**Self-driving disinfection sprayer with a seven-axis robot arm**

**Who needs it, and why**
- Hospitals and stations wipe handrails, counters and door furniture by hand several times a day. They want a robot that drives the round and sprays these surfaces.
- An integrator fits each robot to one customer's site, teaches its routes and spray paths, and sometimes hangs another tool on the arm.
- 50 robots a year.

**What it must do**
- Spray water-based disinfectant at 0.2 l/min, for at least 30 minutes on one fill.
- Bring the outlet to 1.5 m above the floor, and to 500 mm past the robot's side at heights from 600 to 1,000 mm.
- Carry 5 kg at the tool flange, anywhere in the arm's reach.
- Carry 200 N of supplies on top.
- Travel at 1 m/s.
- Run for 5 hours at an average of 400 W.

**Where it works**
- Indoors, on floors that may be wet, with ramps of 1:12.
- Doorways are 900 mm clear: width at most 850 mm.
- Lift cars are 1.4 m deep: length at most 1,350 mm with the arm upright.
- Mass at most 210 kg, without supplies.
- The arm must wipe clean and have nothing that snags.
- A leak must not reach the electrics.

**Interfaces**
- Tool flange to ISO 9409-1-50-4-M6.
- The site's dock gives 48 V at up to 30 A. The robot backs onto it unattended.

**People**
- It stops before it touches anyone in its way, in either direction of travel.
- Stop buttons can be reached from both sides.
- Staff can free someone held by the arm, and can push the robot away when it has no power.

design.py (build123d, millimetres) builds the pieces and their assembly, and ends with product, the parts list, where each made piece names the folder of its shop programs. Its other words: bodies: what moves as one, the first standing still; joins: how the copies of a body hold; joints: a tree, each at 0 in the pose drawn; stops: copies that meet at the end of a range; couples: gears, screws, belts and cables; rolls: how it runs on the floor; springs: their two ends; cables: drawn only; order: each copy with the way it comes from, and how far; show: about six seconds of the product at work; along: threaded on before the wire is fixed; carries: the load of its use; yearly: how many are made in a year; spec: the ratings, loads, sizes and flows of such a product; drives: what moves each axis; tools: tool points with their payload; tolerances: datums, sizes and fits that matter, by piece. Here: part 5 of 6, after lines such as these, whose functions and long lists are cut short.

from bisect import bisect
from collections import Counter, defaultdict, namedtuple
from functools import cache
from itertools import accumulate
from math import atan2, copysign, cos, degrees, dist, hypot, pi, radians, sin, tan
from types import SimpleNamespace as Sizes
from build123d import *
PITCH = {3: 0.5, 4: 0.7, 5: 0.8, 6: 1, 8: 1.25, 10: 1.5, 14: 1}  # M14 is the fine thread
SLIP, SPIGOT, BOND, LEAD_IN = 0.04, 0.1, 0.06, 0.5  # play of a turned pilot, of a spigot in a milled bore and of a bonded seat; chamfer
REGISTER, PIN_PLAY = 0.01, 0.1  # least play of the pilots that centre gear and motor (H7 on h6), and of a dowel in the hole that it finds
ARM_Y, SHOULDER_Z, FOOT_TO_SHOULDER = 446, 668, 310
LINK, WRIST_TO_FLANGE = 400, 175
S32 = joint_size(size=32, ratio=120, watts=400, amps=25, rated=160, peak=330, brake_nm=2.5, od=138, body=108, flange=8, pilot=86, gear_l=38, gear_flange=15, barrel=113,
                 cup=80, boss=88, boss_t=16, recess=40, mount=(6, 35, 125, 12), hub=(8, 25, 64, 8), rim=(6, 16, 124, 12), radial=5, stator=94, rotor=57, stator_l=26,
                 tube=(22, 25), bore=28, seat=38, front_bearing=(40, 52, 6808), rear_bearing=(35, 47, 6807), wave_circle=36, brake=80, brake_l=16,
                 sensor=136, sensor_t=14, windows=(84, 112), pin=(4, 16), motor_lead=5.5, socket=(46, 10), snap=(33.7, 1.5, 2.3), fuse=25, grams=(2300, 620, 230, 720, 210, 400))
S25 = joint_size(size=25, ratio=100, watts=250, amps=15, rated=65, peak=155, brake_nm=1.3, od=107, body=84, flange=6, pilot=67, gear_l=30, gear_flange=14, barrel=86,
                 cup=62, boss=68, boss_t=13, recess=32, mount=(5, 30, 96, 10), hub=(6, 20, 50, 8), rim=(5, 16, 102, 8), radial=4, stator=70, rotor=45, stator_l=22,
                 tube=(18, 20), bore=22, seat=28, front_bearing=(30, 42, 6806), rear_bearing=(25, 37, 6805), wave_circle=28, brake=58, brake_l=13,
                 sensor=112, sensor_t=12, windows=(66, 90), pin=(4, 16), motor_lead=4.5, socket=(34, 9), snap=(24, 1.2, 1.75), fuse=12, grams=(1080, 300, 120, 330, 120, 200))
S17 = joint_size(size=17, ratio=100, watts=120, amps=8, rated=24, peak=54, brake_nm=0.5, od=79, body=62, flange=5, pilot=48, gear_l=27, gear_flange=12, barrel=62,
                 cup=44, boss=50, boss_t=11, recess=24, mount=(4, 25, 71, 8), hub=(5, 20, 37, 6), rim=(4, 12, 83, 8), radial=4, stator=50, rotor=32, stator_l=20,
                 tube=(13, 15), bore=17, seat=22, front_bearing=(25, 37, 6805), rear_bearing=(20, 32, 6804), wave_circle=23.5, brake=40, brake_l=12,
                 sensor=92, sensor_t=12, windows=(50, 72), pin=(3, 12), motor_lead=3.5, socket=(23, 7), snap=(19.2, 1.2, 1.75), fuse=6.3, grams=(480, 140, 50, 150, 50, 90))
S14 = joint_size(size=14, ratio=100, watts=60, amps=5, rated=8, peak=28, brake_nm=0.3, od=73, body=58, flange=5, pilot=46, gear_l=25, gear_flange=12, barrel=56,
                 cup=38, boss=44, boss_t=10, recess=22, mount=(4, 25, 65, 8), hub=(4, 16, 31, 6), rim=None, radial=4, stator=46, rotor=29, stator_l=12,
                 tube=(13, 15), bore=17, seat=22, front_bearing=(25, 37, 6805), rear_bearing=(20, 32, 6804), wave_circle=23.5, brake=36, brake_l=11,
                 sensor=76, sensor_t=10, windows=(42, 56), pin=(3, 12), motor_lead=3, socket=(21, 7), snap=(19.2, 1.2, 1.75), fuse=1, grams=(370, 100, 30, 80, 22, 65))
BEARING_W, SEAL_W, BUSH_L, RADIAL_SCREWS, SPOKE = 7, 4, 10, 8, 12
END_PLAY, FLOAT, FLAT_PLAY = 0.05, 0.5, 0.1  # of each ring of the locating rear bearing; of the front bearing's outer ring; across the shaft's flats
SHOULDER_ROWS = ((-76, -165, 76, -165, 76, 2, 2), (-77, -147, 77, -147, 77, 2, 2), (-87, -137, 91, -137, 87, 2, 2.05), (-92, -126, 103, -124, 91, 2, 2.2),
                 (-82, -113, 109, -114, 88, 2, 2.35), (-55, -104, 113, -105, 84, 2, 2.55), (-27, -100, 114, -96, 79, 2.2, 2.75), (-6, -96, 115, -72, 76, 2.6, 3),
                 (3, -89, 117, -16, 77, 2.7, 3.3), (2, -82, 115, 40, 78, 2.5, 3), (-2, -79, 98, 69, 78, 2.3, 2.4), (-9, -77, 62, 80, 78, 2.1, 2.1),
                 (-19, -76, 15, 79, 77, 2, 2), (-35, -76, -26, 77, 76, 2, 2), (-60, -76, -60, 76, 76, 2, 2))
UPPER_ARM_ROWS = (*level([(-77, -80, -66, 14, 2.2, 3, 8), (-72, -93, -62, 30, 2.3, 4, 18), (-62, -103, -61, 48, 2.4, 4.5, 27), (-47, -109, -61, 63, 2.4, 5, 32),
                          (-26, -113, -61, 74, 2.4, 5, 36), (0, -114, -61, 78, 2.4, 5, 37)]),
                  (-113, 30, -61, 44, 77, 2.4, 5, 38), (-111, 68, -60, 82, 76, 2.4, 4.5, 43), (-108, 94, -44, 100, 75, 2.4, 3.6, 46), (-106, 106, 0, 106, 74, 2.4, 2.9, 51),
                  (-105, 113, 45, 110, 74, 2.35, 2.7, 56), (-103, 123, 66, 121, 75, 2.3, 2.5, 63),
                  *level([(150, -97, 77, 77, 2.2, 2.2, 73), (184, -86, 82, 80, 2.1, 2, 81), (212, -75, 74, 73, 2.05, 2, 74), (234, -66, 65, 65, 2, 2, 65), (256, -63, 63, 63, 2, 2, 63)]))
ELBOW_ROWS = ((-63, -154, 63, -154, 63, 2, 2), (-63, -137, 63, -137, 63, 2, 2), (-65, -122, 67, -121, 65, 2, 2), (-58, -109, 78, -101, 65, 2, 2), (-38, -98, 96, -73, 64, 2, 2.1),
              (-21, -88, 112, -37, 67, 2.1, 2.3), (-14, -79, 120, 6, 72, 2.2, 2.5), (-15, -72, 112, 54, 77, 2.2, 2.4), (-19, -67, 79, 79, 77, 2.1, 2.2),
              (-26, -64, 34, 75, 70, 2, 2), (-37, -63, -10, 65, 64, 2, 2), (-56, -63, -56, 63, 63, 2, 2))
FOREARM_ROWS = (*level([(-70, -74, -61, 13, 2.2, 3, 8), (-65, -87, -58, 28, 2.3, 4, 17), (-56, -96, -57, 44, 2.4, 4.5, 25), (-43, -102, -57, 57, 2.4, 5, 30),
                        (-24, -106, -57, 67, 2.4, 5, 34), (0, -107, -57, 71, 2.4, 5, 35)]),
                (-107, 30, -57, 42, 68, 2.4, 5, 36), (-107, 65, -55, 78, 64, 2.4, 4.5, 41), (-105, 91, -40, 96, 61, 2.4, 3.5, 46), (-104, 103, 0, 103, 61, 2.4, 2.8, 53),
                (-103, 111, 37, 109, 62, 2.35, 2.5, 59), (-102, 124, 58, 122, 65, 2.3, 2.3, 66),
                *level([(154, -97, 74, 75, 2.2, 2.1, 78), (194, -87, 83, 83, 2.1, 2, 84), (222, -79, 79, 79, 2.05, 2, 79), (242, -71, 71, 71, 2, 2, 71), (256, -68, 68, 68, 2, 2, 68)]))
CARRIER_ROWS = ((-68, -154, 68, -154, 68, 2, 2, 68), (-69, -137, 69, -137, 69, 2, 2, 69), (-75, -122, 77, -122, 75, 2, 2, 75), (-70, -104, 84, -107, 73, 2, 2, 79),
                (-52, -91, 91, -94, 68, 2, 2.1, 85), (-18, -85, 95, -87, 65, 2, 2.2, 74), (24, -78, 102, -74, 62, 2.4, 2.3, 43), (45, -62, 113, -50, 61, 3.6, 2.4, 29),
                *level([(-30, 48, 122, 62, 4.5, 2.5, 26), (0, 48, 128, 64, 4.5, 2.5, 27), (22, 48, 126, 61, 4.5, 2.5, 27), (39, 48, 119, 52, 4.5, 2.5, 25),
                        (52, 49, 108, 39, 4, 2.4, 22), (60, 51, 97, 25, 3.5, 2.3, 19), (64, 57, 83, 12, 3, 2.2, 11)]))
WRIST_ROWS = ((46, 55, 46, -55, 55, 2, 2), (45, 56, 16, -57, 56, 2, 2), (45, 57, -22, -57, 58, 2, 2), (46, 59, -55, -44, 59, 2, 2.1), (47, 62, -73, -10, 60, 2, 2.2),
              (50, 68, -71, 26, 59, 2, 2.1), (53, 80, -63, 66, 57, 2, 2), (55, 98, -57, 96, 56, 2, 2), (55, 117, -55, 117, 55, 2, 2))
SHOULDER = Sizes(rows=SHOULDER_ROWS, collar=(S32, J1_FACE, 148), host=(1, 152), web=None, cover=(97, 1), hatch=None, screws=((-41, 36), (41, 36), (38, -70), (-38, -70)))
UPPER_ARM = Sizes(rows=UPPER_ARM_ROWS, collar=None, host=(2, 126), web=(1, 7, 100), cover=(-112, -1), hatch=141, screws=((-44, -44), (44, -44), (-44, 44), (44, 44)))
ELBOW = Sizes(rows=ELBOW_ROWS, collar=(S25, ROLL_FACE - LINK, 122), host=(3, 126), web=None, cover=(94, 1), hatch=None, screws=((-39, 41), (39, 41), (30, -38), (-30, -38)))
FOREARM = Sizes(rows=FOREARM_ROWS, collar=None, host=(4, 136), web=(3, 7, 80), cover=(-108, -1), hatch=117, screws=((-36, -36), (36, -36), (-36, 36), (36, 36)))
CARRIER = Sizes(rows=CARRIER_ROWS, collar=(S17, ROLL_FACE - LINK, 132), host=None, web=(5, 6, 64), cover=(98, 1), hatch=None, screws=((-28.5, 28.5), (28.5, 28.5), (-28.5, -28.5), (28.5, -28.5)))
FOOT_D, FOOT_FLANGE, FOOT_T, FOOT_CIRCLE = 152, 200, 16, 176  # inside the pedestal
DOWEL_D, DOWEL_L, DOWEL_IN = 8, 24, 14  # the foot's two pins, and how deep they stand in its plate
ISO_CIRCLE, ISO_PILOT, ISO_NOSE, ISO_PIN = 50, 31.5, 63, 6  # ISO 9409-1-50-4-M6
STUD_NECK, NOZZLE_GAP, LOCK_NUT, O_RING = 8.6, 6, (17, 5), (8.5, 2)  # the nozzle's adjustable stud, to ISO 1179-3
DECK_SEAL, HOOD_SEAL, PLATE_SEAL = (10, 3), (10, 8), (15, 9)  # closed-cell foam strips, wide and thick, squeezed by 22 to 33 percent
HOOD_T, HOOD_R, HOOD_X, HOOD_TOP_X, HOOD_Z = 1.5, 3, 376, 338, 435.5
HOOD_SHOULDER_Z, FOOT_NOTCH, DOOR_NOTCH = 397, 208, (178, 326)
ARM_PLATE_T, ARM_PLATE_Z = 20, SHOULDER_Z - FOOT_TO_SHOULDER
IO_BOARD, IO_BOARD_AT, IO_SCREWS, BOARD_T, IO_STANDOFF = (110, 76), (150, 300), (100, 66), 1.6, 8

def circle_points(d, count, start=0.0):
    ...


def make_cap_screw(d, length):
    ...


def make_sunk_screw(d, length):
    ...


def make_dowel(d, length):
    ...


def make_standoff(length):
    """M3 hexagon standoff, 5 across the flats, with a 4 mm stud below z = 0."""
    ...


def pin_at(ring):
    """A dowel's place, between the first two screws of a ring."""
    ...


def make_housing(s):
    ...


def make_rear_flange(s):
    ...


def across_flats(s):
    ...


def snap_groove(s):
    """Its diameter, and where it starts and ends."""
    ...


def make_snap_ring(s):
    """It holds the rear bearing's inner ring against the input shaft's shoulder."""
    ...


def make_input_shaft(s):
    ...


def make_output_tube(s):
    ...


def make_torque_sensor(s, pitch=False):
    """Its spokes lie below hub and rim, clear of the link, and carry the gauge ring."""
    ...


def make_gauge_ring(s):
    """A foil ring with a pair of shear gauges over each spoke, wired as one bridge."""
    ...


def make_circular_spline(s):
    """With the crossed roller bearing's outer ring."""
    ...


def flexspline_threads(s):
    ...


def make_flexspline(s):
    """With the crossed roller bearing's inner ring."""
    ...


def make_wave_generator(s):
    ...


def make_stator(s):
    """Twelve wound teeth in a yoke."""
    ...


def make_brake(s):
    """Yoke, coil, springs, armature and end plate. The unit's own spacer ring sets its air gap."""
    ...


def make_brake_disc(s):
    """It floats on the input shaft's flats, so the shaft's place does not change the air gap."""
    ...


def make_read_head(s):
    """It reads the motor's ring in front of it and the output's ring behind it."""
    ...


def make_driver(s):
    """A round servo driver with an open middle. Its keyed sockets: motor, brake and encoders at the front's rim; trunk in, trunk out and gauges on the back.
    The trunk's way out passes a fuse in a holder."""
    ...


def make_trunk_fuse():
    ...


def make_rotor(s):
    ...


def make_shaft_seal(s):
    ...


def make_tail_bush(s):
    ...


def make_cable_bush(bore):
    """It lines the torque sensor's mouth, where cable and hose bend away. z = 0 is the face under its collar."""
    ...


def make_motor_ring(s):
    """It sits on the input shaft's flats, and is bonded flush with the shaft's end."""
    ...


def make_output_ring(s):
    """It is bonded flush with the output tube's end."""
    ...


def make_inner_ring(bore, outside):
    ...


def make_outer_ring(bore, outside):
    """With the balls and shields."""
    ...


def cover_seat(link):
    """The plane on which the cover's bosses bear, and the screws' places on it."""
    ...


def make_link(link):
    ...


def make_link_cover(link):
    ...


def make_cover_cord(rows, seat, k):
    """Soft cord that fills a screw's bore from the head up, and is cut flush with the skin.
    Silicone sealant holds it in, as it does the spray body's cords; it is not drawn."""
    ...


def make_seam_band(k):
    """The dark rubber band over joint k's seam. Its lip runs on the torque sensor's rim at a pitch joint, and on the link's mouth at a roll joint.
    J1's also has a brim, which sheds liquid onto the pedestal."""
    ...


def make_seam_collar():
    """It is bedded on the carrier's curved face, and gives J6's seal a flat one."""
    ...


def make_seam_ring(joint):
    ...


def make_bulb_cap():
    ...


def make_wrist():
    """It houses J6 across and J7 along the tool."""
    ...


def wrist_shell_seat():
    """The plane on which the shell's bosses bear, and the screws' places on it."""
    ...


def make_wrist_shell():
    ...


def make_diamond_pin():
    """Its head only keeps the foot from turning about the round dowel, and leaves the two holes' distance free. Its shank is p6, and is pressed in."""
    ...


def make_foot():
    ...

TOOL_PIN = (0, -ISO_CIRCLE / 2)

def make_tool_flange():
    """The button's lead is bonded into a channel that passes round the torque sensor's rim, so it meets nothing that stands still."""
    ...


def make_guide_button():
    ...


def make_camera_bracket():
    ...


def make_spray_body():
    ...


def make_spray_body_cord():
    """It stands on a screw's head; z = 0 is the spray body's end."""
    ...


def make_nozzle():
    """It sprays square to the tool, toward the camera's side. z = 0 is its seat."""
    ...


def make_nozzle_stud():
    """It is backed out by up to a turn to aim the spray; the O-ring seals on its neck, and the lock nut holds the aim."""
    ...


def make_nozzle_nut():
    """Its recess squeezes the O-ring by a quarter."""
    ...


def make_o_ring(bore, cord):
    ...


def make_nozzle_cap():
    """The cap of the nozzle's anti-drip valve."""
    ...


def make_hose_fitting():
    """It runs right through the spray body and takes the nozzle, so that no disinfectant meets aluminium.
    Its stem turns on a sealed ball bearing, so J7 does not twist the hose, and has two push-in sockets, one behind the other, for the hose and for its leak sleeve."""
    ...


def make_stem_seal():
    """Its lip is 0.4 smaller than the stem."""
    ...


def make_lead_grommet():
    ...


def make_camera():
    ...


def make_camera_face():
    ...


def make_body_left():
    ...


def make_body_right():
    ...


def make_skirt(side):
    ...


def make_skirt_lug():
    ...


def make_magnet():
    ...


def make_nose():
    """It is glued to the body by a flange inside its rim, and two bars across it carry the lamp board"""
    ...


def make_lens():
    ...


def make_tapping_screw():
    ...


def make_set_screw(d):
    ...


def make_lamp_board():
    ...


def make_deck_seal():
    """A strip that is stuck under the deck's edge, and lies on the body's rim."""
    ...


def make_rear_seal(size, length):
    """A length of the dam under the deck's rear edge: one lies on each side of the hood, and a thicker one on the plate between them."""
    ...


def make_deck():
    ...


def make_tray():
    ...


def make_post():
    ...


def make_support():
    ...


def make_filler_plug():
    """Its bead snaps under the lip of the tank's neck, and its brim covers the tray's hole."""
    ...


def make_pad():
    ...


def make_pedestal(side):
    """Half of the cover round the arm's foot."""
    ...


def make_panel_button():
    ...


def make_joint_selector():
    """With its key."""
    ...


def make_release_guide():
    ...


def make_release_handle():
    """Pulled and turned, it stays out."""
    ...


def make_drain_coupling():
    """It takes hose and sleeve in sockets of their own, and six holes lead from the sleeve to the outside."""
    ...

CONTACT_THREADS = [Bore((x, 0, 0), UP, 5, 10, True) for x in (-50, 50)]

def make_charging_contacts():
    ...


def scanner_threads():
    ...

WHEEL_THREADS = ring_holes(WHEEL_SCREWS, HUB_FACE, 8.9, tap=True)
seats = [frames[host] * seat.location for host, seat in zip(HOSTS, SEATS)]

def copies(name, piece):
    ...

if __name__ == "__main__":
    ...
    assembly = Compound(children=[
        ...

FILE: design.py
        *copies("Reset button", make_panel_button()),  # Reset button
        *copies("Brake release button", make_panel_button()),  # Brake release button
        *copies("Joint selector", make_joint_selector()),  # Joint selector
        *copies("Wheel release guide", make_release_guide()),  # Wheel release guide
        *copies("Wheel release handle", make_release_handle()),  # Wheel release handle
        *copies("Drain coupling", make_drain_coupling()),  # Drain coupling
        *copies("Charging contacts", make_charging_contacts()),  # Charging contacts
        *copies("Foot dowel", make_dowel(DOWEL_D, DOWEL_L)),  # Foot dowel
        *copies("Foot diamond pin", make_diamond_pin()),  # Foot diamond pin
        *copies("Foot", make_foot()),  # Foot
        *copies("Shoulder", make_link(SHOULDER)),  # Shoulder
        *copies("Shoulder cover", make_link_cover(SHOULDER)),  # Shoulder cover
        *copies("Upper arm", make_link(UPPER_ARM)),  # Upper arm
        *copies("Upper arm cover", make_link_cover(UPPER_ARM)),  # Upper arm cover
        *copies("Elbow", make_link(ELBOW)),  # Elbow
        *copies("Elbow cover", make_link_cover(ELBOW)),  # Elbow cover
        *copies("Forearm", make_link(FOREARM)),  # Forearm
        *copies("Forearm cover", make_link_cover(FOREARM)),  # Forearm cover
        *copies("Wrist carrier", make_link(CARRIER)),  # Wrist carrier
        *copies("Wrist carrier cover", make_link_cover(CARRIER)),  # Wrist carrier cover
        *copies("Wrist", make_wrist()),  # Wrist
        *copies("Wrist shell", make_wrist_shell()),  # Wrist shell
        *copies("Shoulder cord 1", make_cover_cord(SHOULDER_ROWS, cover_seat(SHOULDER), 0)),  # Shoulder cord 1
        *copies("Shoulder cord 2", make_cover_cord(SHOULDER_ROWS, cover_seat(SHOULDER), 1)),  # Shoulder cord 2
        *copies("Shoulder cord 3", make_cover_cord(SHOULDER_ROWS, cover_seat(SHOULDER), 2)),  # Shoulder cord 3
        *copies("Shoulder cord 4", make_cover_cord(SHOULDER_ROWS, cover_seat(SHOULDER), 3)),  # Shoulder cord 4
        *copies("Upper arm cord 1", make_cover_cord(UPPER_ARM_ROWS, cover_seat(UPPER_ARM), 0)),  # Upper arm cord 1
        *copies("Upper arm cord 2", make_cover_cord(UPPER_ARM_ROWS, cover_seat(UPPER_ARM), 1)),  # Upper arm cord 2
        *copies("Upper arm cord 3", make_cover_cord(UPPER_ARM_ROWS, cover_seat(UPPER_ARM), 2)),  # Upper arm cord 3
        *copies("Upper arm cord 4", make_cover_cord(UPPER_ARM_ROWS, cover_seat(UPPER_ARM), 3)),  # Upper arm cord 4
        *copies("Elbow cord 1", make_cover_cord(ELBOW_ROWS, cover_seat(ELBOW), 0)),  # Elbow cord 1
        *copies("Elbow cord 2", make_cover_cord(ELBOW_ROWS, cover_seat(ELBOW), 1)),  # Elbow cord 2
        *copies("Elbow cord 3", make_cover_cord(ELBOW_ROWS, cover_seat(ELBOW), 2)),  # Elbow cord 3
        *copies("Elbow cord 4", make_cover_cord(ELBOW_ROWS, cover_seat(ELBOW), 3)),  # Elbow cord 4
        *copies("Forearm cord 1", make_cover_cord(FOREARM_ROWS, cover_seat(FOREARM), 0)),  # Forearm cord 1
        *copies("Forearm cord 2", make_cover_cord(FOREARM_ROWS, cover_seat(FOREARM), 1)),  # Forearm cord 2
        *copies("Forearm cord 3", make_cover_cord(FOREARM_ROWS, cover_seat(FOREARM), 2)),  # Forearm cord 3
        *copies("Forearm cord 4", make_cover_cord(FOREARM_ROWS, cover_seat(FOREARM), 3)),  # Forearm cord 4
        *copies("Wrist carrier cord 1", make_cover_cord(CARRIER_ROWS, cover_seat(CARRIER), 0)),  # Wrist carrier cord 1
        *copies("Wrist carrier cord 2", make_cover_cord(CARRIER_ROWS, cover_seat(CARRIER), 1)),  # Wrist carrier cord 2
        *copies("Wrist carrier cord 3", make_cover_cord(CARRIER_ROWS, cover_seat(CARRIER), 2)),  # Wrist carrier cord 3
        *copies("Wrist carrier cord 4", make_cover_cord(CARRIER_ROWS, cover_seat(CARRIER), 3)),  # Wrist carrier cord 4
        *copies("Wrist cord 1", make_cover_cord(WRIST_ROWS, wrist_shell_seat(), 0)),  # Wrist cord 1
        *copies("Wrist cord 2", make_cover_cord(WRIST_ROWS, wrist_shell_seat(), 1)),  # Wrist cord 2
        *copies("Bulb cap", make_bulb_cap()),  # Bulb cap
        *copies("Seam band J1", make_seam_band(0)),  # Seam band J1
        *copies("Seam band J2", make_seam_band(1)),  # Seam band J2
        *copies("Seam band J3", make_seam_band(2)),  # Seam band J3
        *copies("Seam band J4", make_seam_band(3)),  # Seam band J4
        *copies("Seam band J5", make_seam_band(4)),  # Seam band J5
        *copies("Seam collar", make_seam_collar()),  # Seam collar
        *copies("Seam ring J6", make_seam_ring(6)),  # Seam ring J6
        *copies("Seam ring J7", make_seam_ring(7)),  # Seam ring J7
        *copies("Plug screw", make_set_screw(4)),  # Plug screw
        *copies("Snap ring 35", make_snap_ring(S32)),  # Snap ring 35
        *copies("Snap ring 25", make_snap_ring(S25)),  # Snap ring 25
        *copies("Snap ring 20", make_snap_ring(S17)),  # Snap ring 20
        *copies("Joint dowel 4", make_dowel(*S32.pin)),  # Joint dowel 4
        *copies("Joint dowel 3", make_dowel(*S17.pin)),  # Joint dowel 3
        *copies("Housing 32", make_housing(S32)),  # Housing 32
        *copies("Rear flange 32", make_rear_flange(S32)),  # Rear flange 32
        *copies("Input shaft 32", make_input_shaft(S32)),  # Input shaft 32
        *copies("Output tube 32", make_output_tube(S32)),  # Output tube 32
        *copies("Torque sensor 32", make_torque_sensor(S32)),  # Torque sensor 32
        *copies("Pitch torque sensor 32", make_torque_sensor(S32, True)),  # Pitch torque sensor 32
        *copies("Gauge ring 32", make_gauge_ring(S32)),  # Gauge ring 32
        *copies("Circular spline 32", make_circular_spline(S32)),  # Circular spline 32
        *copies("Flexspline 32", make_flexspline(S32)),  # Flexspline 32
        *copies("Wave generator 32", make_wave_generator(S32)),  # Wave generator 32
        *copies("Stator 32", make_stator(S32)),  # Stator 32
        *copies("Rotor 32", make_rotor(S32)),  # Rotor 32
        *copies("Brake 32", make_brake(S32)),  # Brake 32
        *copies("Brake disc 32", make_brake_disc(S32)),  # Brake disc 32
        *copies("Shaft seal 32", make_shaft_seal(S32)),  # Shaft seal 32
        *copies("Tail bush 32", make_tail_bush(S32)),  # Tail bush 32
        *copies("Motor encoder ring 32", make_motor_ring(S32)),  # Motor encoder ring 32
        *copies("Output encoder ring 32", make_output_ring(S32)),  # Output encoder ring 32
        *copies("Encoder read head 32", make_read_head(S32)),  # Encoder read head 32
        *copies("Encoder standoff 32", make_standoff(S32.brake_l + 6)),  # Encoder standoff 32
        *copies("Servo driver 32", make_driver(S32)),  # Servo driver 32
        *copies("Trunk fuse 32", make_trunk_fuse()),  # Trunk fuse 32
        *copies("Housing 25", make_housing(S25)),  # Housing 25
        *copies("Rear flange 25", make_rear_flange(S25)),  # Rear flange 25
        *copies("Input shaft 25", make_input_shaft(S25)),  # Input shaft 25
        *copies("Output tube 25", make_output_tube(S25)),  # Output tube 25
        *copies("Torque sensor 25", make_torque_sensor(S25)),  # Torque sensor 25
        *copies("Pitch torque sensor 25", make_torque_sensor(S25, True)),  # Pitch torque sensor 25
        *copies("Gauge ring 25", make_gauge_ring(S25)),  # Gauge ring 25
        *copies("Circular spline 25", make_circular_spline(S25)),  # Circular spline 25
        *copies("Flexspline 25", make_flexspline(S25)),  # Flexspline 25
        *copies("Wave generator 25", make_wave_generator(S25)),  # Wave generator 25
        *copies("Stator 25", make_stator(S25)),  # Stator 25
        *copies("Rotor 25", make_rotor(S25)),  # Rotor 25
        *copies("Brake 25", make_brake(S25)),  # Brake 25
        *copies("Brake disc 25", make_brake_disc(S25)),  # Brake disc 25
        *copies("Shaft seal 25", make_shaft_seal(S25)),  # Shaft seal 25
        *copies("Tail bush 25", make_tail_bush(S25)),  # Tail bush 25
        *copies("Motor encoder ring 25", make_motor_ring(S25)),  # Motor encoder ring 25
        *copies("Output encoder ring 25", make_output_ring(S25)),  # Output encoder ring 25
        *copies("Encoder read head 25", make_read_head(S25)),  # Encoder read head 25
        *copies("Encoder standoff 25", make_standoff(S25.brake_l + 6)),  # Encoder standoff 25
        *copies("Servo driver 25", make_driver(S25)),  # Servo driver 25
        *copies("Trunk fuse 25", make_trunk_fuse()),  # Trunk fuse 25
        *copies("Housing 17", make_housing(S17)),  # Housing 17
        *copies("Rear flange 17", make_rear_flange(S17)),  # Rear flange 17
        *copies("Input shaft 17", make_input_shaft(S17)),  # Input shaft 17
        *copies("Output tube 17", make_output_tube(S17)),  # Output tube 17
        *copies("Torque sensor 17", make_torque_sensor(S17)),  # Torque sensor 17
        *copies("Pitch torque sensor 17", make_torque_sensor(S17, True)),  # Pitch torque sensor 17
        *copies("Gauge ring 17", make_gauge_ring(S17)),  # Gauge ring 17
        *copies("Circular spline 17", make_circular_spline(S17)),  # Circular spline 17
        *copies("Flexspline 17", make_flexspline(S17)),  # Flexspline 17
        *copies("Wave generator 17", make_wave_generator(S17)),  # Wave generator 17
        *copies("Stator 17", make_stator(S17)),  # Stator 17
        *copies("Rotor 17", make_rotor(S17)),  # Rotor 17
        *copies("Brake 17", make_brake(S17)),  # Brake 17
        *copies("Brake disc 17", make_brake_disc(S17)),  # Brake disc 17
        *copies("Shaft seal 17", make_shaft_seal(S17)),  # Shaft seal 17
        *copies("Tail bush 17", make_tail_bush(S17)),  # Tail bush 17
        *copies("Motor encoder ring 17", make_motor_ring(S17)),  # Motor encoder ring 17
        *copies("Output encoder ring 17", make_output_ring(S17)),  # Output encoder ring 17
        *copies("Encoder read head 17", make_read_head(S17)),  # Encoder read head 17
        *copies("Encoder standoff 17", make_standoff(S17.brake_l + 6)),  # Encoder standoff 17
        *copies("Servo driver 17", make_driver(S17)),  # Servo driver 17
        *copies("Trunk fuse 17", make_trunk_fuse()),  # Trunk fuse 17
        *copies("Housing 14", make_housing(S14)),  # Housing 14
        *copies("Rear flange 14", make_rear_flange(S14)),  # Rear flange 14
        *copies("Input shaft 14", make_input_shaft(S14)),  # Input shaft 14
        *copies("Output tube 14", make_output_tube(S14)),  # Output tube 14
        *copies("Torque sensor 14", make_torque_sensor(S14)),  # Torque sensor 14
        *copies("Gauge ring 14", make_gauge_ring(S14)),  # Gauge ring 14
        *copies("Circular spline 14", make_circular_spline(S14)),  # Circular spline 14
        *copies("Flexspline 14", make_flexspline(S14)),  # Flexspline 14
        *copies("Wave generator 14", make_wave_generator(S14)),  # Wave generator 14
        *copies("Stator 14", make_stator(S14)),  # Stator 14
        *copies("Rotor 14", make_rotor(S14)),  # Rotor 14
        *copies("Brake 14", make_brake(S14)),  # Brake 14
        *copies("Brake disc 14", make_brake_disc(S14)),  # Brake disc 14
        *copies("Shaft seal 14", make_shaft_seal(S14)),  # Shaft seal 14
        *copies("Tail bush 14", make_tail_bush(S14)),  # Tail bush 14
        *copies("Motor encoder ring 14", make_motor_ring(S14)),  # Motor encoder ring 14
        *copies("Output encoder ring 14", make_output_ring(S14)),  # Output encoder ring 14
        *copies("Encoder read head 14", make_read_head(S14)),  # Encoder read head 14
        *copies("Encoder standoff 14", make_standoff(S14.brake_l + 6)),  # Encoder standoff 14
        *copies("Servo driver 14", make_driver(S14)),  # Servo driver 14
        *copies("Trunk fuse 14", make_trunk_fuse()),  # Trunk fuse 14
        *copies("Bearing 6804 inner ring", make_inner_ring(20, 32)),  # Bearing 6804 inner ring
        *copies("Bearing 6804 outer ring", make_outer_ring(20, 32)),  # Bearing 6804 outer ring
        *copies("Bearing 6805 inner ring", make_inner_ring(25, 37)),  # Bearing 6805 inner ring
        *copies("Bearing 6805 outer ring", make_outer_ring(25, 37)),  # Bearing 6805 outer ring
        *copies("Bearing 6806 inner ring", make_inner_ring(30, 42)),  # Bearing 6806 inner ring
        *copies("Bearing 6806 outer ring", make_outer_ring(30, 42)),  # Bearing 6806 outer ring
        *copies("Bearing 6807 inner ring", make_inner_ring(35, 47)),  # Bearing 6807 inner ring
        *copies("Bearing 6807 outer ring", make_outer_ring(35, 47)),  # Bearing 6807 outer ring
        *copies("Bearing 6808 inner ring", make_inner_ring(40, 52)),  # Bearing 6808 inner ring
        *copies("Bearing 6808 outer ring", make_outer_ring(40, 52)),  # Bearing 6808 outer ring
        *copies("Cable bush 22", make_cable_bush(22)),  # Cable bush 22
        *copies("Cable bush 18", make_cable_bush(18)),  # Cable bush 18
        *copies("Cable bush 13", make_cable_bush(13)),  # Cable bush 13
        *copies("Driver standoff", make_standoff(7.5)),  # Driver standoff
        *copies("Tool flange", make_tool_flange()),  # Tool flange
        *copies("Guide button", make_guide_button()),  # Guide button
        *copies("Tool dowel", make_dowel(ISO_PIN, 16)),  # Tool dowel
        *copies("Camera bracket", make_camera_bracket()),  # Camera bracket
        *copies("Camera", make_camera()),  # Camera
        *copies("Camera face", make_camera_face()),  # Camera face
        *copies("Spray body", make_spray_body()),  # Spray body
        *copies("Spray body cord", make_spray_body_cord()),  # Spray body cord
        *copies("Hose fitting", make_hose_fitting()),  # Hose fitting
        *copies("Stem seal", make_stem_seal()),  # Stem seal
        *copies("Lead grommet", make_lead_grommet()),  # Lead grommet
        *copies("Nozzle", make_nozzle()),  # Nozzle
        *copies("Nozzle stud", make_nozzle_stud()),  # Nozzle stud
        *copies("Nozzle lock nut", make_nozzle_nut()),  # Nozzle lock nut
        *copies("Nozzle O-ring", make_o_ring(*O_RING)),  # Nozzle O-ring
        *copies("Nozzle cap", make_nozzle_cap()),  # Nozzle cap
        *copies("Pedestal left", make_pedestal(1)),  # Pedestal left
        *copies("Pedestal right", make_pedestal(-1)),  # Pedestal right
        *copies("Body left", make_body_left()),  # Body left
        *copies("Body right", make_body_right()),  # Body right
        *copies("Nose", make_nose()),  # Nose
        *copies("Lens", make_lens()),  # Lens
        *copies("Lamp board", make_lamp_board()),  # Lamp board
        *copies("Tapping screw", make_tapping_screw()),  # Tapping screw
        *copies("Skirt left", make_skirt(1)),  # Skirt left
        *copies("Skirt right", make_skirt(-1)),  # Skirt right
        *copies("Skirt lug", make_skirt_lug()),  # Skirt lug
        *copies("Skirt magnet", make_magnet()),  # Skirt magnet

        *copies("Deck pad", make_pad()),  # Deck pad
        *copies("Deck", make_deck()),  # Deck
        *copies("Deck seal", make_deck_seal()),  # Deck seal
        *copies("Hood seal", make_rear_seal(HOOD_SEAL, HOOD_TOP_X - FOOT_NOTCH / 2)),  # Hood seal
        *copies("Plate seal", make_rear_seal(PLATE_SEAL, FOOT_NOTCH)),  # Plate seal
        *copies("Tray post", make_post()),  # Tray post
        *copies("Tray support", make_support()),  # Tray support
        *copies("Tray", make_tray()),  # Tray
        *copies("Filler plug", make_filler_plug()),  # Filler plug
        *copies("Cap screw M3x5", make_cap_screw(3, 5)),  # Cap screw M3x5
        *copies("Cap screw M3x10", make_cap_screw(3, 10)),  # Cap screw M3x10
        *copies("Cap screw M3x10 stainless", make_cap_screw(3, 10)),  # Cap screw M3x10 stainless
        *copies("Cap screw M3x12 stainless", make_cap_screw(3, 12)),  # Cap screw M3x12 stainless
        *copies("Cap screw M3x16", make_cap_screw(3, 16)),  # Cap screw M3x16
        *copies("Cap screw M4x6", make_cap_screw(4, 6)),  # Cap screw M4x6
        *copies("Cap screw M4x8", make_cap_screw(4, 8)),  # Cap screw M4x8
        *copies("Cap screw M4x8 stainless", make_cap_screw(4, 8)),  # Cap screw M4x8 stainless
        *copies("Cap screw M4x10", make_cap_screw(4, 10)),  # Cap screw M4x10
        *copies("Cap screw M4x10 stainless", make_cap_screw(4, 10)),  # Cap screw M4x10 stainless
        *copies("Cap screw M4x12 stainless", make_cap_screw(4, 12)),  # Cap screw M4x12 stainless
        *copies("Cap screw M4x12", make_cap_screw(4, 12)),  # Cap screw M4x12
        *copies("Cap screw M4x16", make_cap_screw(4, 16)),  # Cap screw M4x16
        *copies("Cap screw M4x25", make_cap_screw(4, 25)),  # Cap screw M4x25
        *copies("Cap screw M5x10", make_cap_screw(5, 10)),  # Cap screw M5x10
        *copies("Cap screw M5x12", make_cap_screw(5, 12)),  # Cap screw M5x12
        *copies("Cap screw M5x16", make_cap_screw(5, 16)),  # Cap screw M5x16
        *copies("Cap screw M5x20", make_cap_screw(5, 20)),  # Cap screw M5x20
        *copies("Cap screw M5x30", make_cap_screw(5, 30)),  # Cap screw M5x30
        *copies("Cap screw M6x10", make_cap_screw(6, 10)),  # Cap screw M6x10
        *copies("Cap screw M6x16", make_cap_screw(6, 16)),  # Cap screw M6x16
        *copies("Cap screw M6x20", make_cap_screw(6, 20)),  # Cap screw M6x20
        *copies("Cap screw M6x20 stainless", make_cap_screw(6, 20)),  # Cap screw M6x20 stainless
        *copies("Cap screw M6x35", make_cap_screw(6, 35)),  # Cap screw M6x35
        *copies("Cap screw M8x20", make_cap_screw(8, 20)),  # Cap screw M8x20
        *copies("Cap screw M8x25", make_cap_screw(8, 25)),  # Cap screw M8x25
        *copies("Cap screw M10x35", make_cap_screw(10, 35)),  # Cap screw M10x35
        *copies("Sunk screw M4x8", make_sunk_screw(4, 8)),  # Sunk screw M4x8
        *copies("Sunk screw M4x10", make_sunk_screw(4, 10)),  # Sunk screw M4x10
        *copies("Sunk screw M4x12", make_sunk_screw(4, 12)),  # Sunk screw M4x12
        *copies("Sunk screw M4x12 stainless", make_sunk_screw(4, 12)),  # Sunk screw M4x12 stainless
        *copies("Sunk screw M5x16", make_sunk_screw(5, 16)),  # Sunk screw M5x16
        *copies("Sunk screw M5x25 stainless", make_sunk_screw(5, 25)),  # Sunk screw M5x25 stainless
        *copies("Sunk screw M6x20 stainless", make_sunk_screw(6, 20)),  # Sunk screw M6x20 stainless
    ])


# ---------------------------------------------------------------- The product
STEEL, ALU, SHEET_ALU, CAST, NYLON = "mild steel S235", "aluminium 6061-T6", "aluminium 5052-H32", "aluminium A356", "PA12"
WHITE, BLUE, NAVY, FRAME, BRIGHT = "#e9e9eb paint", "#2b3588 paint", "#232742 paint", "dark grey paint", "aluminium"
BLACK_ANODISED = "#1c1c1e aluminium"
WHEEL_DRIVE = "servo gear motor 48 V 400 W with 25:1 planetary gearbox, safety encoder and 1.5 N m brake with hand release lever"
WHEEL_RELEASE = "twist-lock pull handle for two Bowden cables, with a two-channel position switch"
NOZZLE = "full cone spray nozzle, 22 degrees, 0.2 l/min, with anti-drip valve and adjustable G1/8 stud, lock nut and O-ring"


def made(folder, material, finish):
    return {"folder": folder, "material": material, "finish": finish}


def bought(what, finish=None, grams=None, material=None, threads=None):
    given = {"bought": what, "finish": finish, "grams": grams, "material": material, "threads": threads}
    return {key: value for key, value in given.items() if value}


def screw(name):
    kind, _, size, *stainless = name.split()
    return bought(f"{'ISO4762' if kind == 'Cap' else 'ISO10642'} {size}", **({"finish": "stainless steel", "material": "stainless steel 316"} if stainless else {}))


def thread(male, d, pitch, z0, z1):
    return {"male": male, "d": d, "pitch": pitch, "from": [0, 0, z0], "to": [0, 0, z1]}


def tapped(holes):
    return [{"male": False, "d": h.d, "pitch": PITCH[h.d], "from": h.at, "to": Vector(h.at) + Vector(h.along) * h.depth} for h in holes]


def standoff_threads(length):
    return [thread(True, 3, 0.5, 0, -4), thread(False, 3, 0.5, length, length - 4.5)]


def cartridge_pieces(s):
    n, (spline, flexspline, wave, stator, rotor, brake) = s.size, s.grams
    reducer = f"{'high-torque ' * (s is S32)}hollow strain wave reducer size {n}, {s.ratio}:1, rated {s.rated} N m, with crossed roller bearing"
    motor = f"frameless servo motor 48 V {s.watts} W, {s.rated / s.ratio / 0.7:.2g} N m, with Hall sensors"  # the reducer passes on 70 percent
    holding = f"power-off brake 24 V {s.brake_nm} N m"
    return {f"Housing {n}": made(f"housing_{n}", ALU, BRIGHT), f"Rear flange {n}": made(f"rear_flange_{n}", ALU, BRIGHT),
            f"Input shaft {n}": made(f"input_shaft_{n}", "alloy steel 42CrMo4", "blackened steel"), f"Output tube {n}": made(f"output_tube_{n}", "stainless steel 303", "stainless steel"),
            f"Torque sensor {n}": made(f"torque_sensor_{n}", "aluminium 7075-T6", BRIGHT),
            **({f"Pitch torque sensor {n}": made(f"pitch_sensor_{n}", "aluminium 7075-T6", BRIGHT)} if s.rim else {}),
            f"Snap ring {s.rear_bearing[0]}": {**bought(f"snap ring WR {s.rear_bearing[0]} for a shaft", "blackened steel", material="spring steel"), "flexible": True},
            f"Trunk fuse {n}": bought(f"time-lag fuse {s.fuse} A 72 V DC, 3 x 10", "white plastic", 0.3),
            f"Gauge ring {n}": bought(f"foil strain gauge full bridge 350 ohm on a polyimide ring, {s.windows[1] - 3} across", "orange plastic", 2),
            f"Circular spline {n}": bought(reducer, "steel", spline), f"Flexspline {n}": bought(reducer, "steel", flexspline, threads=tapped(flexspline_threads(s))),
            f"Wave generator {n}": bought(reducer, "steel", wave), f"Stator {n}": bought(motor, "copper", stator), f"Rotor {n}": bought(motor, "blackened steel", rotor),
            f"Brake {n}": bought(holding, "blackened steel", round(0.8 * brake)), f"Brake disc {n}": bought(holding, "steel", round(0.2 * brake)),
            f"Shaft seal {n}": bought(f"shaft seal {s.land}x{s.land + 10}x{SEAL_W}", "brown rubber", material="rubber FKM"),
            f"Tail bush {n}": bought(f"steel-backed PTFE bush {s.tube[1]}x{s.bore}x{BUSH_L}", "steel"),
            f"Motor encoder ring {n}": bought(f"magnetic encoder ring on a steel hub, bore {s.tail} with two flats", "blackened steel", n),
            f"Output encoder ring {n}": bought(f"magnetic encoder ring on a steel hub, bore {s.tube[1]}", "blackened steel", n),
            f"Encoder read head {n}": bought(f"dual absolute encoder read head, {s.body - 1} across", "green plastic", n),
            f"Encoder standoff {n}": bought(f"hexagon standoff M3 x {s.brake_l + 6}", "brass", 3, threads=standoff_threads(s.brake_l + 6)),
            f"Servo driver {n}": bought(f"round EtherCAT servo driver 48 V {s.amps} A peak, with separately fed brake output, fused way out and strain gauge input", "blue plastic", 3 * n)}


def cartridge_tolerances(s):
    """All that centres gear, motor and bearings: H7 in the bores and h6 on the pilots, true to 0.03; h7 on what runs in a bush or floats in a hub.
    The shoulders and the groove that locate the input shaft keep its end play under 0.5, half of the encoder's gap."""
    def seats(datum, first, *others, dowels=(), faces=()):
        features = [{"at": [0, d / 2, z], "size": size, "ra": 0.8} for d, z, size in (first, *others)]
        holes = [{"at": at, "d": s.pin[0], "size": "H7", "position": 0.05} for at in dowels]
        return {"general": "ISO 2768-fH", "datums": [datum, features[0]["at"]],
                "features": [features[0], *[{**f, "position": 0.03} for f in features[1:]], *holes, *[{"at": at, "place": within} for at, within in faces]]}

    front, rear, motor, k6 = s.front + BEARING_W / 2, s.back + BEARING_W / 2, s.stator_z + s.stator_l / 2, [0, 0.016]
    tail, (groove, behind, _) = (s.tail_z + s.flats_z) / 2, snap_groove(s)
    sensor = seats([s.recess / 2 + 1, 0, s.out], (s.recess - SLIP, s.out - 1, "h7"), (s.sensor - SPIGOT, s.top - 1.5, "h7"))
    return {f"Housing {s.size}": seats([s.body / 2 + 1, 0, 0], (s.front_bearing[1], front, "H7"), (s.pilot - REGISTER, s.flange + 1, "h6"), (s.stator, motor, "H7"),
                                       (s.body - SPIGOT, -5, "h7"), dowels=[[*pin_at(s.mount), s.flange / 2]]),
            f"Rear flange {s.size}": seats([0, -s.stator / 2 - 2, s.back], (s.rear_bearing[1], rear, "H7"), (s.stator - REGISTER, s.end + 1, "h6"),
                                           faces=[([0, s.rear_bearing[1] / 2 - 1, s.back + BEARING_W + END_PLAY], 0.03)]),
            f"Input shaft {s.size}": seats([0, s.rear_bearing[0] / 2 + 0.5, s.back + BEARING_W], (s.front_bearing[0], front, k6), (s.rear_bearing[0], rear, k6),
                                           (s.land, s.flange + 2, "h6"), (s.seat - BOND, motor, "h7"), (s.tail - BOND, tail, "h7"), (s.bore, s.tail_z + BUSH_L / 2, "H7"),
                                           faces=[([0, groove / 2 + 0.2, behind], 0.04), *[([side * across_flats(s) / 2, 0, tail], 0.02) for side in (1, -1)]]),
            f"Output tube {s.size}": seats([0, s.tube[1] / 2 + 1, s.out - 5], (s.tube[1] - BOND, s.tail_z + BUSH_L / 2, "h7")),
            f"Torque sensor {s.size}": sensor, **({f"Pitch torque sensor {s.size}": sensor} if s.rim else {})}


def foot_tolerances():
    """The two pairs of pin holes are made apart; 0.1 of play and the diamond pin take up their positions."""
    def pins(y, z, inward, d):
        holes = [{"at": [x, y, z + 5 * inward], "d": d, "size": "H7", "position": 0.1} for x, _ in circle_points(FOOT_CIRCLE, 2)]
        return {"general": "ISO 2768-mK", "datums": [[0, y - FOOT_CIRCLE / 2, z], holes[0]["at"], holes[1]["at"]], "features": holes}

    return {"Foot": pins(0, -FOOT_TO_SHOULDER, 1, DOWEL_D + PIN_PLAY), "Arm plate": pins(ARM_Y, ARM_PLATE_Z, -1, DOWEL_D)}


def tool_flange_tolerances():
    """The fits of ISO 9409-1, by which any tool is centred and clocked."""
    z = WRIST_TO_FLANGE - 4
    pilot = {"at": [0, ISO_PILOT / 2, z], "size": "H7", "ra": 0.8}
    nose, pin = {"at": [0, ISO_NOSE / 2, z], "size": "h8", "position": 0.05}, {"at": [*TOOL_PIN, z], "d": ISO_PIN, "size": "H7", "position": 0.05}
    return {"Tool flange": {"general": "ISO 2768-mK", "datums": [[ISO_PILOT / 2 + 3, 0, WRIST_TO_FLANGE], pilot["at"]], "features": [pilot, nose, pin]}}


def bearing_pieces(bore, outside, number):
    what = f"BEARING {number}" if number <= 6805 else f"ball bearing {number} 2Z, {bore}x{outside}x{BEARING_W}"
    return {f"Bearing {number} {ring} ring": bought(what, "steel", grams) for ring, grams in (("inner", round(0.3 * bore)), ("outer", round(0.45 * outside)))}


product = {
    "name": "Disinfection spraying mobile manipulator with a seven-axis robot arm",
    "yearly": 50,
    "pieces": {
        "Floor": made("floor", STEEL, FRAME),
        "Spine left": made("spine_left", STEEL, FRAME),
        "Spine right": made("spine_right", STEEL, FRAME),
        "Bulkhead": made("bulkhead", STEEL, FRAME),
        "Shelf": made("shelf", STEEL, FRAME),
        "Arm plate": made("arm_plate", STEEL, FRAME),
        "Cable ledge": made("cable_ledge", STEEL, FRAME),
        "Scanner plate": made("scanner_plate", STEEL, FRAME),
        "Caster bridge": made("caster_bridge", STEEL, FRAME),
        "Swing fork": made("swing_fork", ALU, BRIGHT),
        "Cover bracket": made("cover_bracket", STEEL, FRAME),
        "Caster plate": bought("swivel castor 75 mm, 120 kg", "zinc steel", 260),
        "Caster fork": bought("swivel castor 75 mm, 120 kg", "zinc steel", 300),
        "Caster wheel": bought("swivel castor 75 mm, 120 kg", "dark grey plastic", 220),
        "Swing arm": made("swing_arm", ALU, BRIGHT),
        "Pivot bush": bought("flanged plain bush 12x14x12", "bronze", 6, material="phosphor bronze"),
        "Pivot pin": made("pivot_pin", "stainless steel 303", "stainless steel"),
        "Pivot clip": bought("DIN6799 9"),
        "Wheel drive": bought(WHEEL_DRIVE, "black paint", 3600),
        "Wheel hub": bought(WHEEL_DRIVE, "steel", 500, threads=tapped(WHEEL_THREADS)),
        "Wheel": bought("drive wheel 200 x 50 with polyurethane tyre", "aluminium", 1500),
        "Tyre": bought("drive wheel 200 x 50 with polyurethane tyre", "dark grey rubber", 550),
        "Wheel spring": made("wheel_spring", "spring steel", "blackened steel"),
        "Spring post": made("spring_post", "free-cutting steel 11SMnPb30", "zinc steel"),
        "Scanner": bought("safety laser scanner 24 V 4 W, 190 degrees, with switched field sets", "black plastic", 700, threads=tapped(scanner_threads())),
        "Safety radar": bought("safety radar 60 GHz 24 V 3 W, 130 degrees, 5 m, with switched field sets", "black plastic", 150, threads=tapped(scanner_threads())),
        "Battery": bought("LiFePO4 battery 48 V 50 Ah with protection circuit and thermistor", "dark blue paint", 28000),
        "Drip pan": made("drip_pan", "HDPE", "grey plastic"),
        "Tank": made("tank", "HDPE", "#e8e8e0 plastic"),
        "Pump": bought("diaphragm pump 24 V 45 W, 6 bar, with bypass valve and suppression", "black plastic", 900),
        "Valve": bought("solenoid valve 24 V 5 W, stainless, with a through inlet for 6 mm hose and a 4 mm push-in outlet", "stainless steel", 300),
        "Hose union": bought("double-containment push-in union for 4 mm hose in a 5.5 mm sleeve, 10 bar", "white plastic", 4, "PP"),
        "Suction pipe": bought("suction pipe with strainer and barb for 6 x 4 hose", "white plastic", 30, material="PP"),
        "Level switch": bought("float level switch with a reed chain, empty to full in 8 steps of resistance", "white plastic", 35, material="PP"),
        "Tank grommet": bought("sealing grommet for an 8 mm pipe in a 16 mm hole", "black rubber", material="rubber EPDM"),
        "Tank pad": bought("self-adhesive closed-cell EPDM foam block 30 x 80 x 40", "black foam", material="foam"),
        "Neck seal": bought("closed-cell EPDM foam sleeve for a 40 mm pipe, wall 3.5", "black foam", material="foam"),
        "Control rack": made("control_rack", SHEET_ALU, BRIGHT),
        "Power rack": made("power_rack", SHEET_ALU, BRIGHT),
        "Board standoff": bought("hexagon standoff M3 x 8", "brass", 1.2, threads=standoff_threads(IO_STANDOFF)),
        "Input and output board": made("io_board", "FR4", "green"),
        "Top plate": made("top_plate", SHEET_ALU, BRIGHT),
        "Hood plate": made("hood_plate", SHEET_ALU, BRIGHT),
        "Hood left": made("hood_left", "steel DC01", NAVY),
        "Hood right": made("hood_right", "steel DC01", NAVY),
        "Back panel": made("back_panel", "steel DC01", NAVY),
        "Stop button": bought("emergency stop button 22 mm, two NC contacts", "#2a3158 plastic", 60, threads=[thread(True, 22, 1, 0, -12)]),
        "Stop button head": bought("emergency stop button 22 mm, two NC contacts", "#d8202c plastic", 12),
        "Panel nut M22": bought("panel nut M22 x 1", "black plastic", 3, threads=[thread(False, 22, 1, 0, -5)]),
        "Weld nut M12": bought("round weld nut M12 x 1", "steel", 7, threads=[thread(False, 12, 1, 0, -5)]),
        "Dome aerial": bought("WLAN dome antenna", "black plastic", 45, threads=[thread(True, 12, 1, 0, -12)]),
        "Loudspeaker": bought("loudspeaker 8 ohm 5 W with adhesive gasket", "black plastic", 160),
        "Isolator": bought("battery isolator switch 48 V 100 A", "red plastic", 120, threads=[thread(True, 22, 1, 0, -12)]),
        "Reset button": bought("push button 22 mm, IP65, one NO contact", "blue plastic", 35, threads=[thread(True, 22, 1, 0, -12)]),
        "Brake release button": bought("guarded hold-to-run push button 22 mm, IP65, two NO contacts 24 V 6 A", "black plastic", 40, threads=[thread(True, 22, 1, 0, -12)]),
        "Joint selector": bought("key selector switch 22 mm, IP65, eight coded positions and a start contact", "black plastic", 70, threads=[thread(True, 22, 1, 0, -12)]),
        "Wheel release guide": bought(WHEEL_RELEASE, "black plastic", 90, threads=[thread(True, 22, 1, 0, -12)]),
        "Wheel release handle": bought(WHEEL_RELEASE, "yellow plastic", 30),
        "Drain coupling": bought("self-closing panel quick coupling for 6 x 4 hose in a 10 mm sleeve, with leak holes to the outside", "grey plastic", 20, "PP", [thread(True, 22, 1, 0, -12)]),
        "Pan drain": bought("bulkhead drain with gasket, 24 V leak probe and 13 mm spigot", "grey plastic", 20, "PP", [thread(True, 22, 1, 0, -12)]),
        "Arm socket": bought("keyed, latching hybrid connector 48 V 40 A with 24 V and Ethernet contacts, IP65", "grey paint", 140),
        "Arm plug": bought("keyed, latching hybrid connector 48 V 40 A with 24 V and Ethernet contacts, IP65", "black plastic", 60),
        "Charging contacts": bought("charging contact block 48 V 30 A with a receiver for the dock's coded infrared pilot", "black plastic", 220, threads=tapped(CONTACT_THREADS)),
        "Foot dowel": bought("ISO2338 8x24"),
        "Foot diamond pin": bought("hardened locating pin with diamond head, 8 x 24", "steel", 8),
        "Foot": made("foot", CAST, WHITE),
        "Shoulder": made("shoulder", CAST, WHITE),
        "Shoulder cover": made("shoulder_cover", NYLON, WHITE),
        "Upper arm": made("upper_arm", CAST, WHITE),
        "Upper arm cover": made("upper_arm_cover", NYLON, WHITE),
        "Elbow": made("elbow", CAST, WHITE),
        "Elbow cover": made("elbow_cover", NYLON, WHITE),
        "Forearm": made("forearm", CAST, WHITE),
        "Forearm cover": made("forearm_cover", NYLON, WHITE),
        "Wrist carrier": made("wrist_carrier", CAST, WHITE),
        "Wrist carrier cover": made("wrist_carrier_cover", NYLON, WHITE),
        "Wrist": made("wrist", CAST, WHITE),
        "Wrist shell": made("wrist_shell", NYLON, BLUE),
        "Bulb cap": made("bulb_cap", NYLON, BLUE),
        "Seam band J1": bought("self-adhesive lip seal band for J1", "#55575c rubber", material="rubber FKM"),
        "Seam band J2": bought("self-adhesive lip seal band for J2", "#55575c rubber", material="rubber FKM"),
        "Seam band J3": bought("self-adhesive lip seal band for J3", "#55575c rubber", material="rubber FKM"),
        "Seam band J4": bought("self-adhesive lip seal band for J4", "#55575c rubber", material="rubber FKM"),
        "Seam band J5": bought("self-adhesive lip seal band for J5", "#55575c rubber", material="rubber FKM"),
        "Seam collar": made("seam_collar", NYLON, "#55575c paint"),
        "Seam ring J6": bought("self-adhesive foam seal ring with PTFE face, 100 x 108 x 3", "#55575c foam", material="foam"),
        "Seam ring J7": bought("self-adhesive foam seal ring with PTFE face, 80 x 88 x 2.2", "#55575c foam", material="foam"),
        "Plug screw": bought("ISO4026 M4x5"),
        "Joint dowel 4": bought("ISO2338 4x16"),
        "Joint dowel 3": bought("ISO2338 3x12"),
        "Cable bush 22": bought("flanged polymer bush 22x24x5", "grey plastic", material="acetal (POM)"),
        "Cable bush 18": bought("flanged polymer bush 18x20x5", "grey plastic", material="acetal (POM)"),
        "Cable bush 13": bought("flanged polymer bush 13x15x5", "grey plastic", material="acetal (POM)"),
        "Driver standoff": bought("hexagon standoff M3 x 7.5", "brass", 1.1, threads=standoff_threads(7.5)),
        "Tool flange": made("tool_flange", ALU, "chrome"),
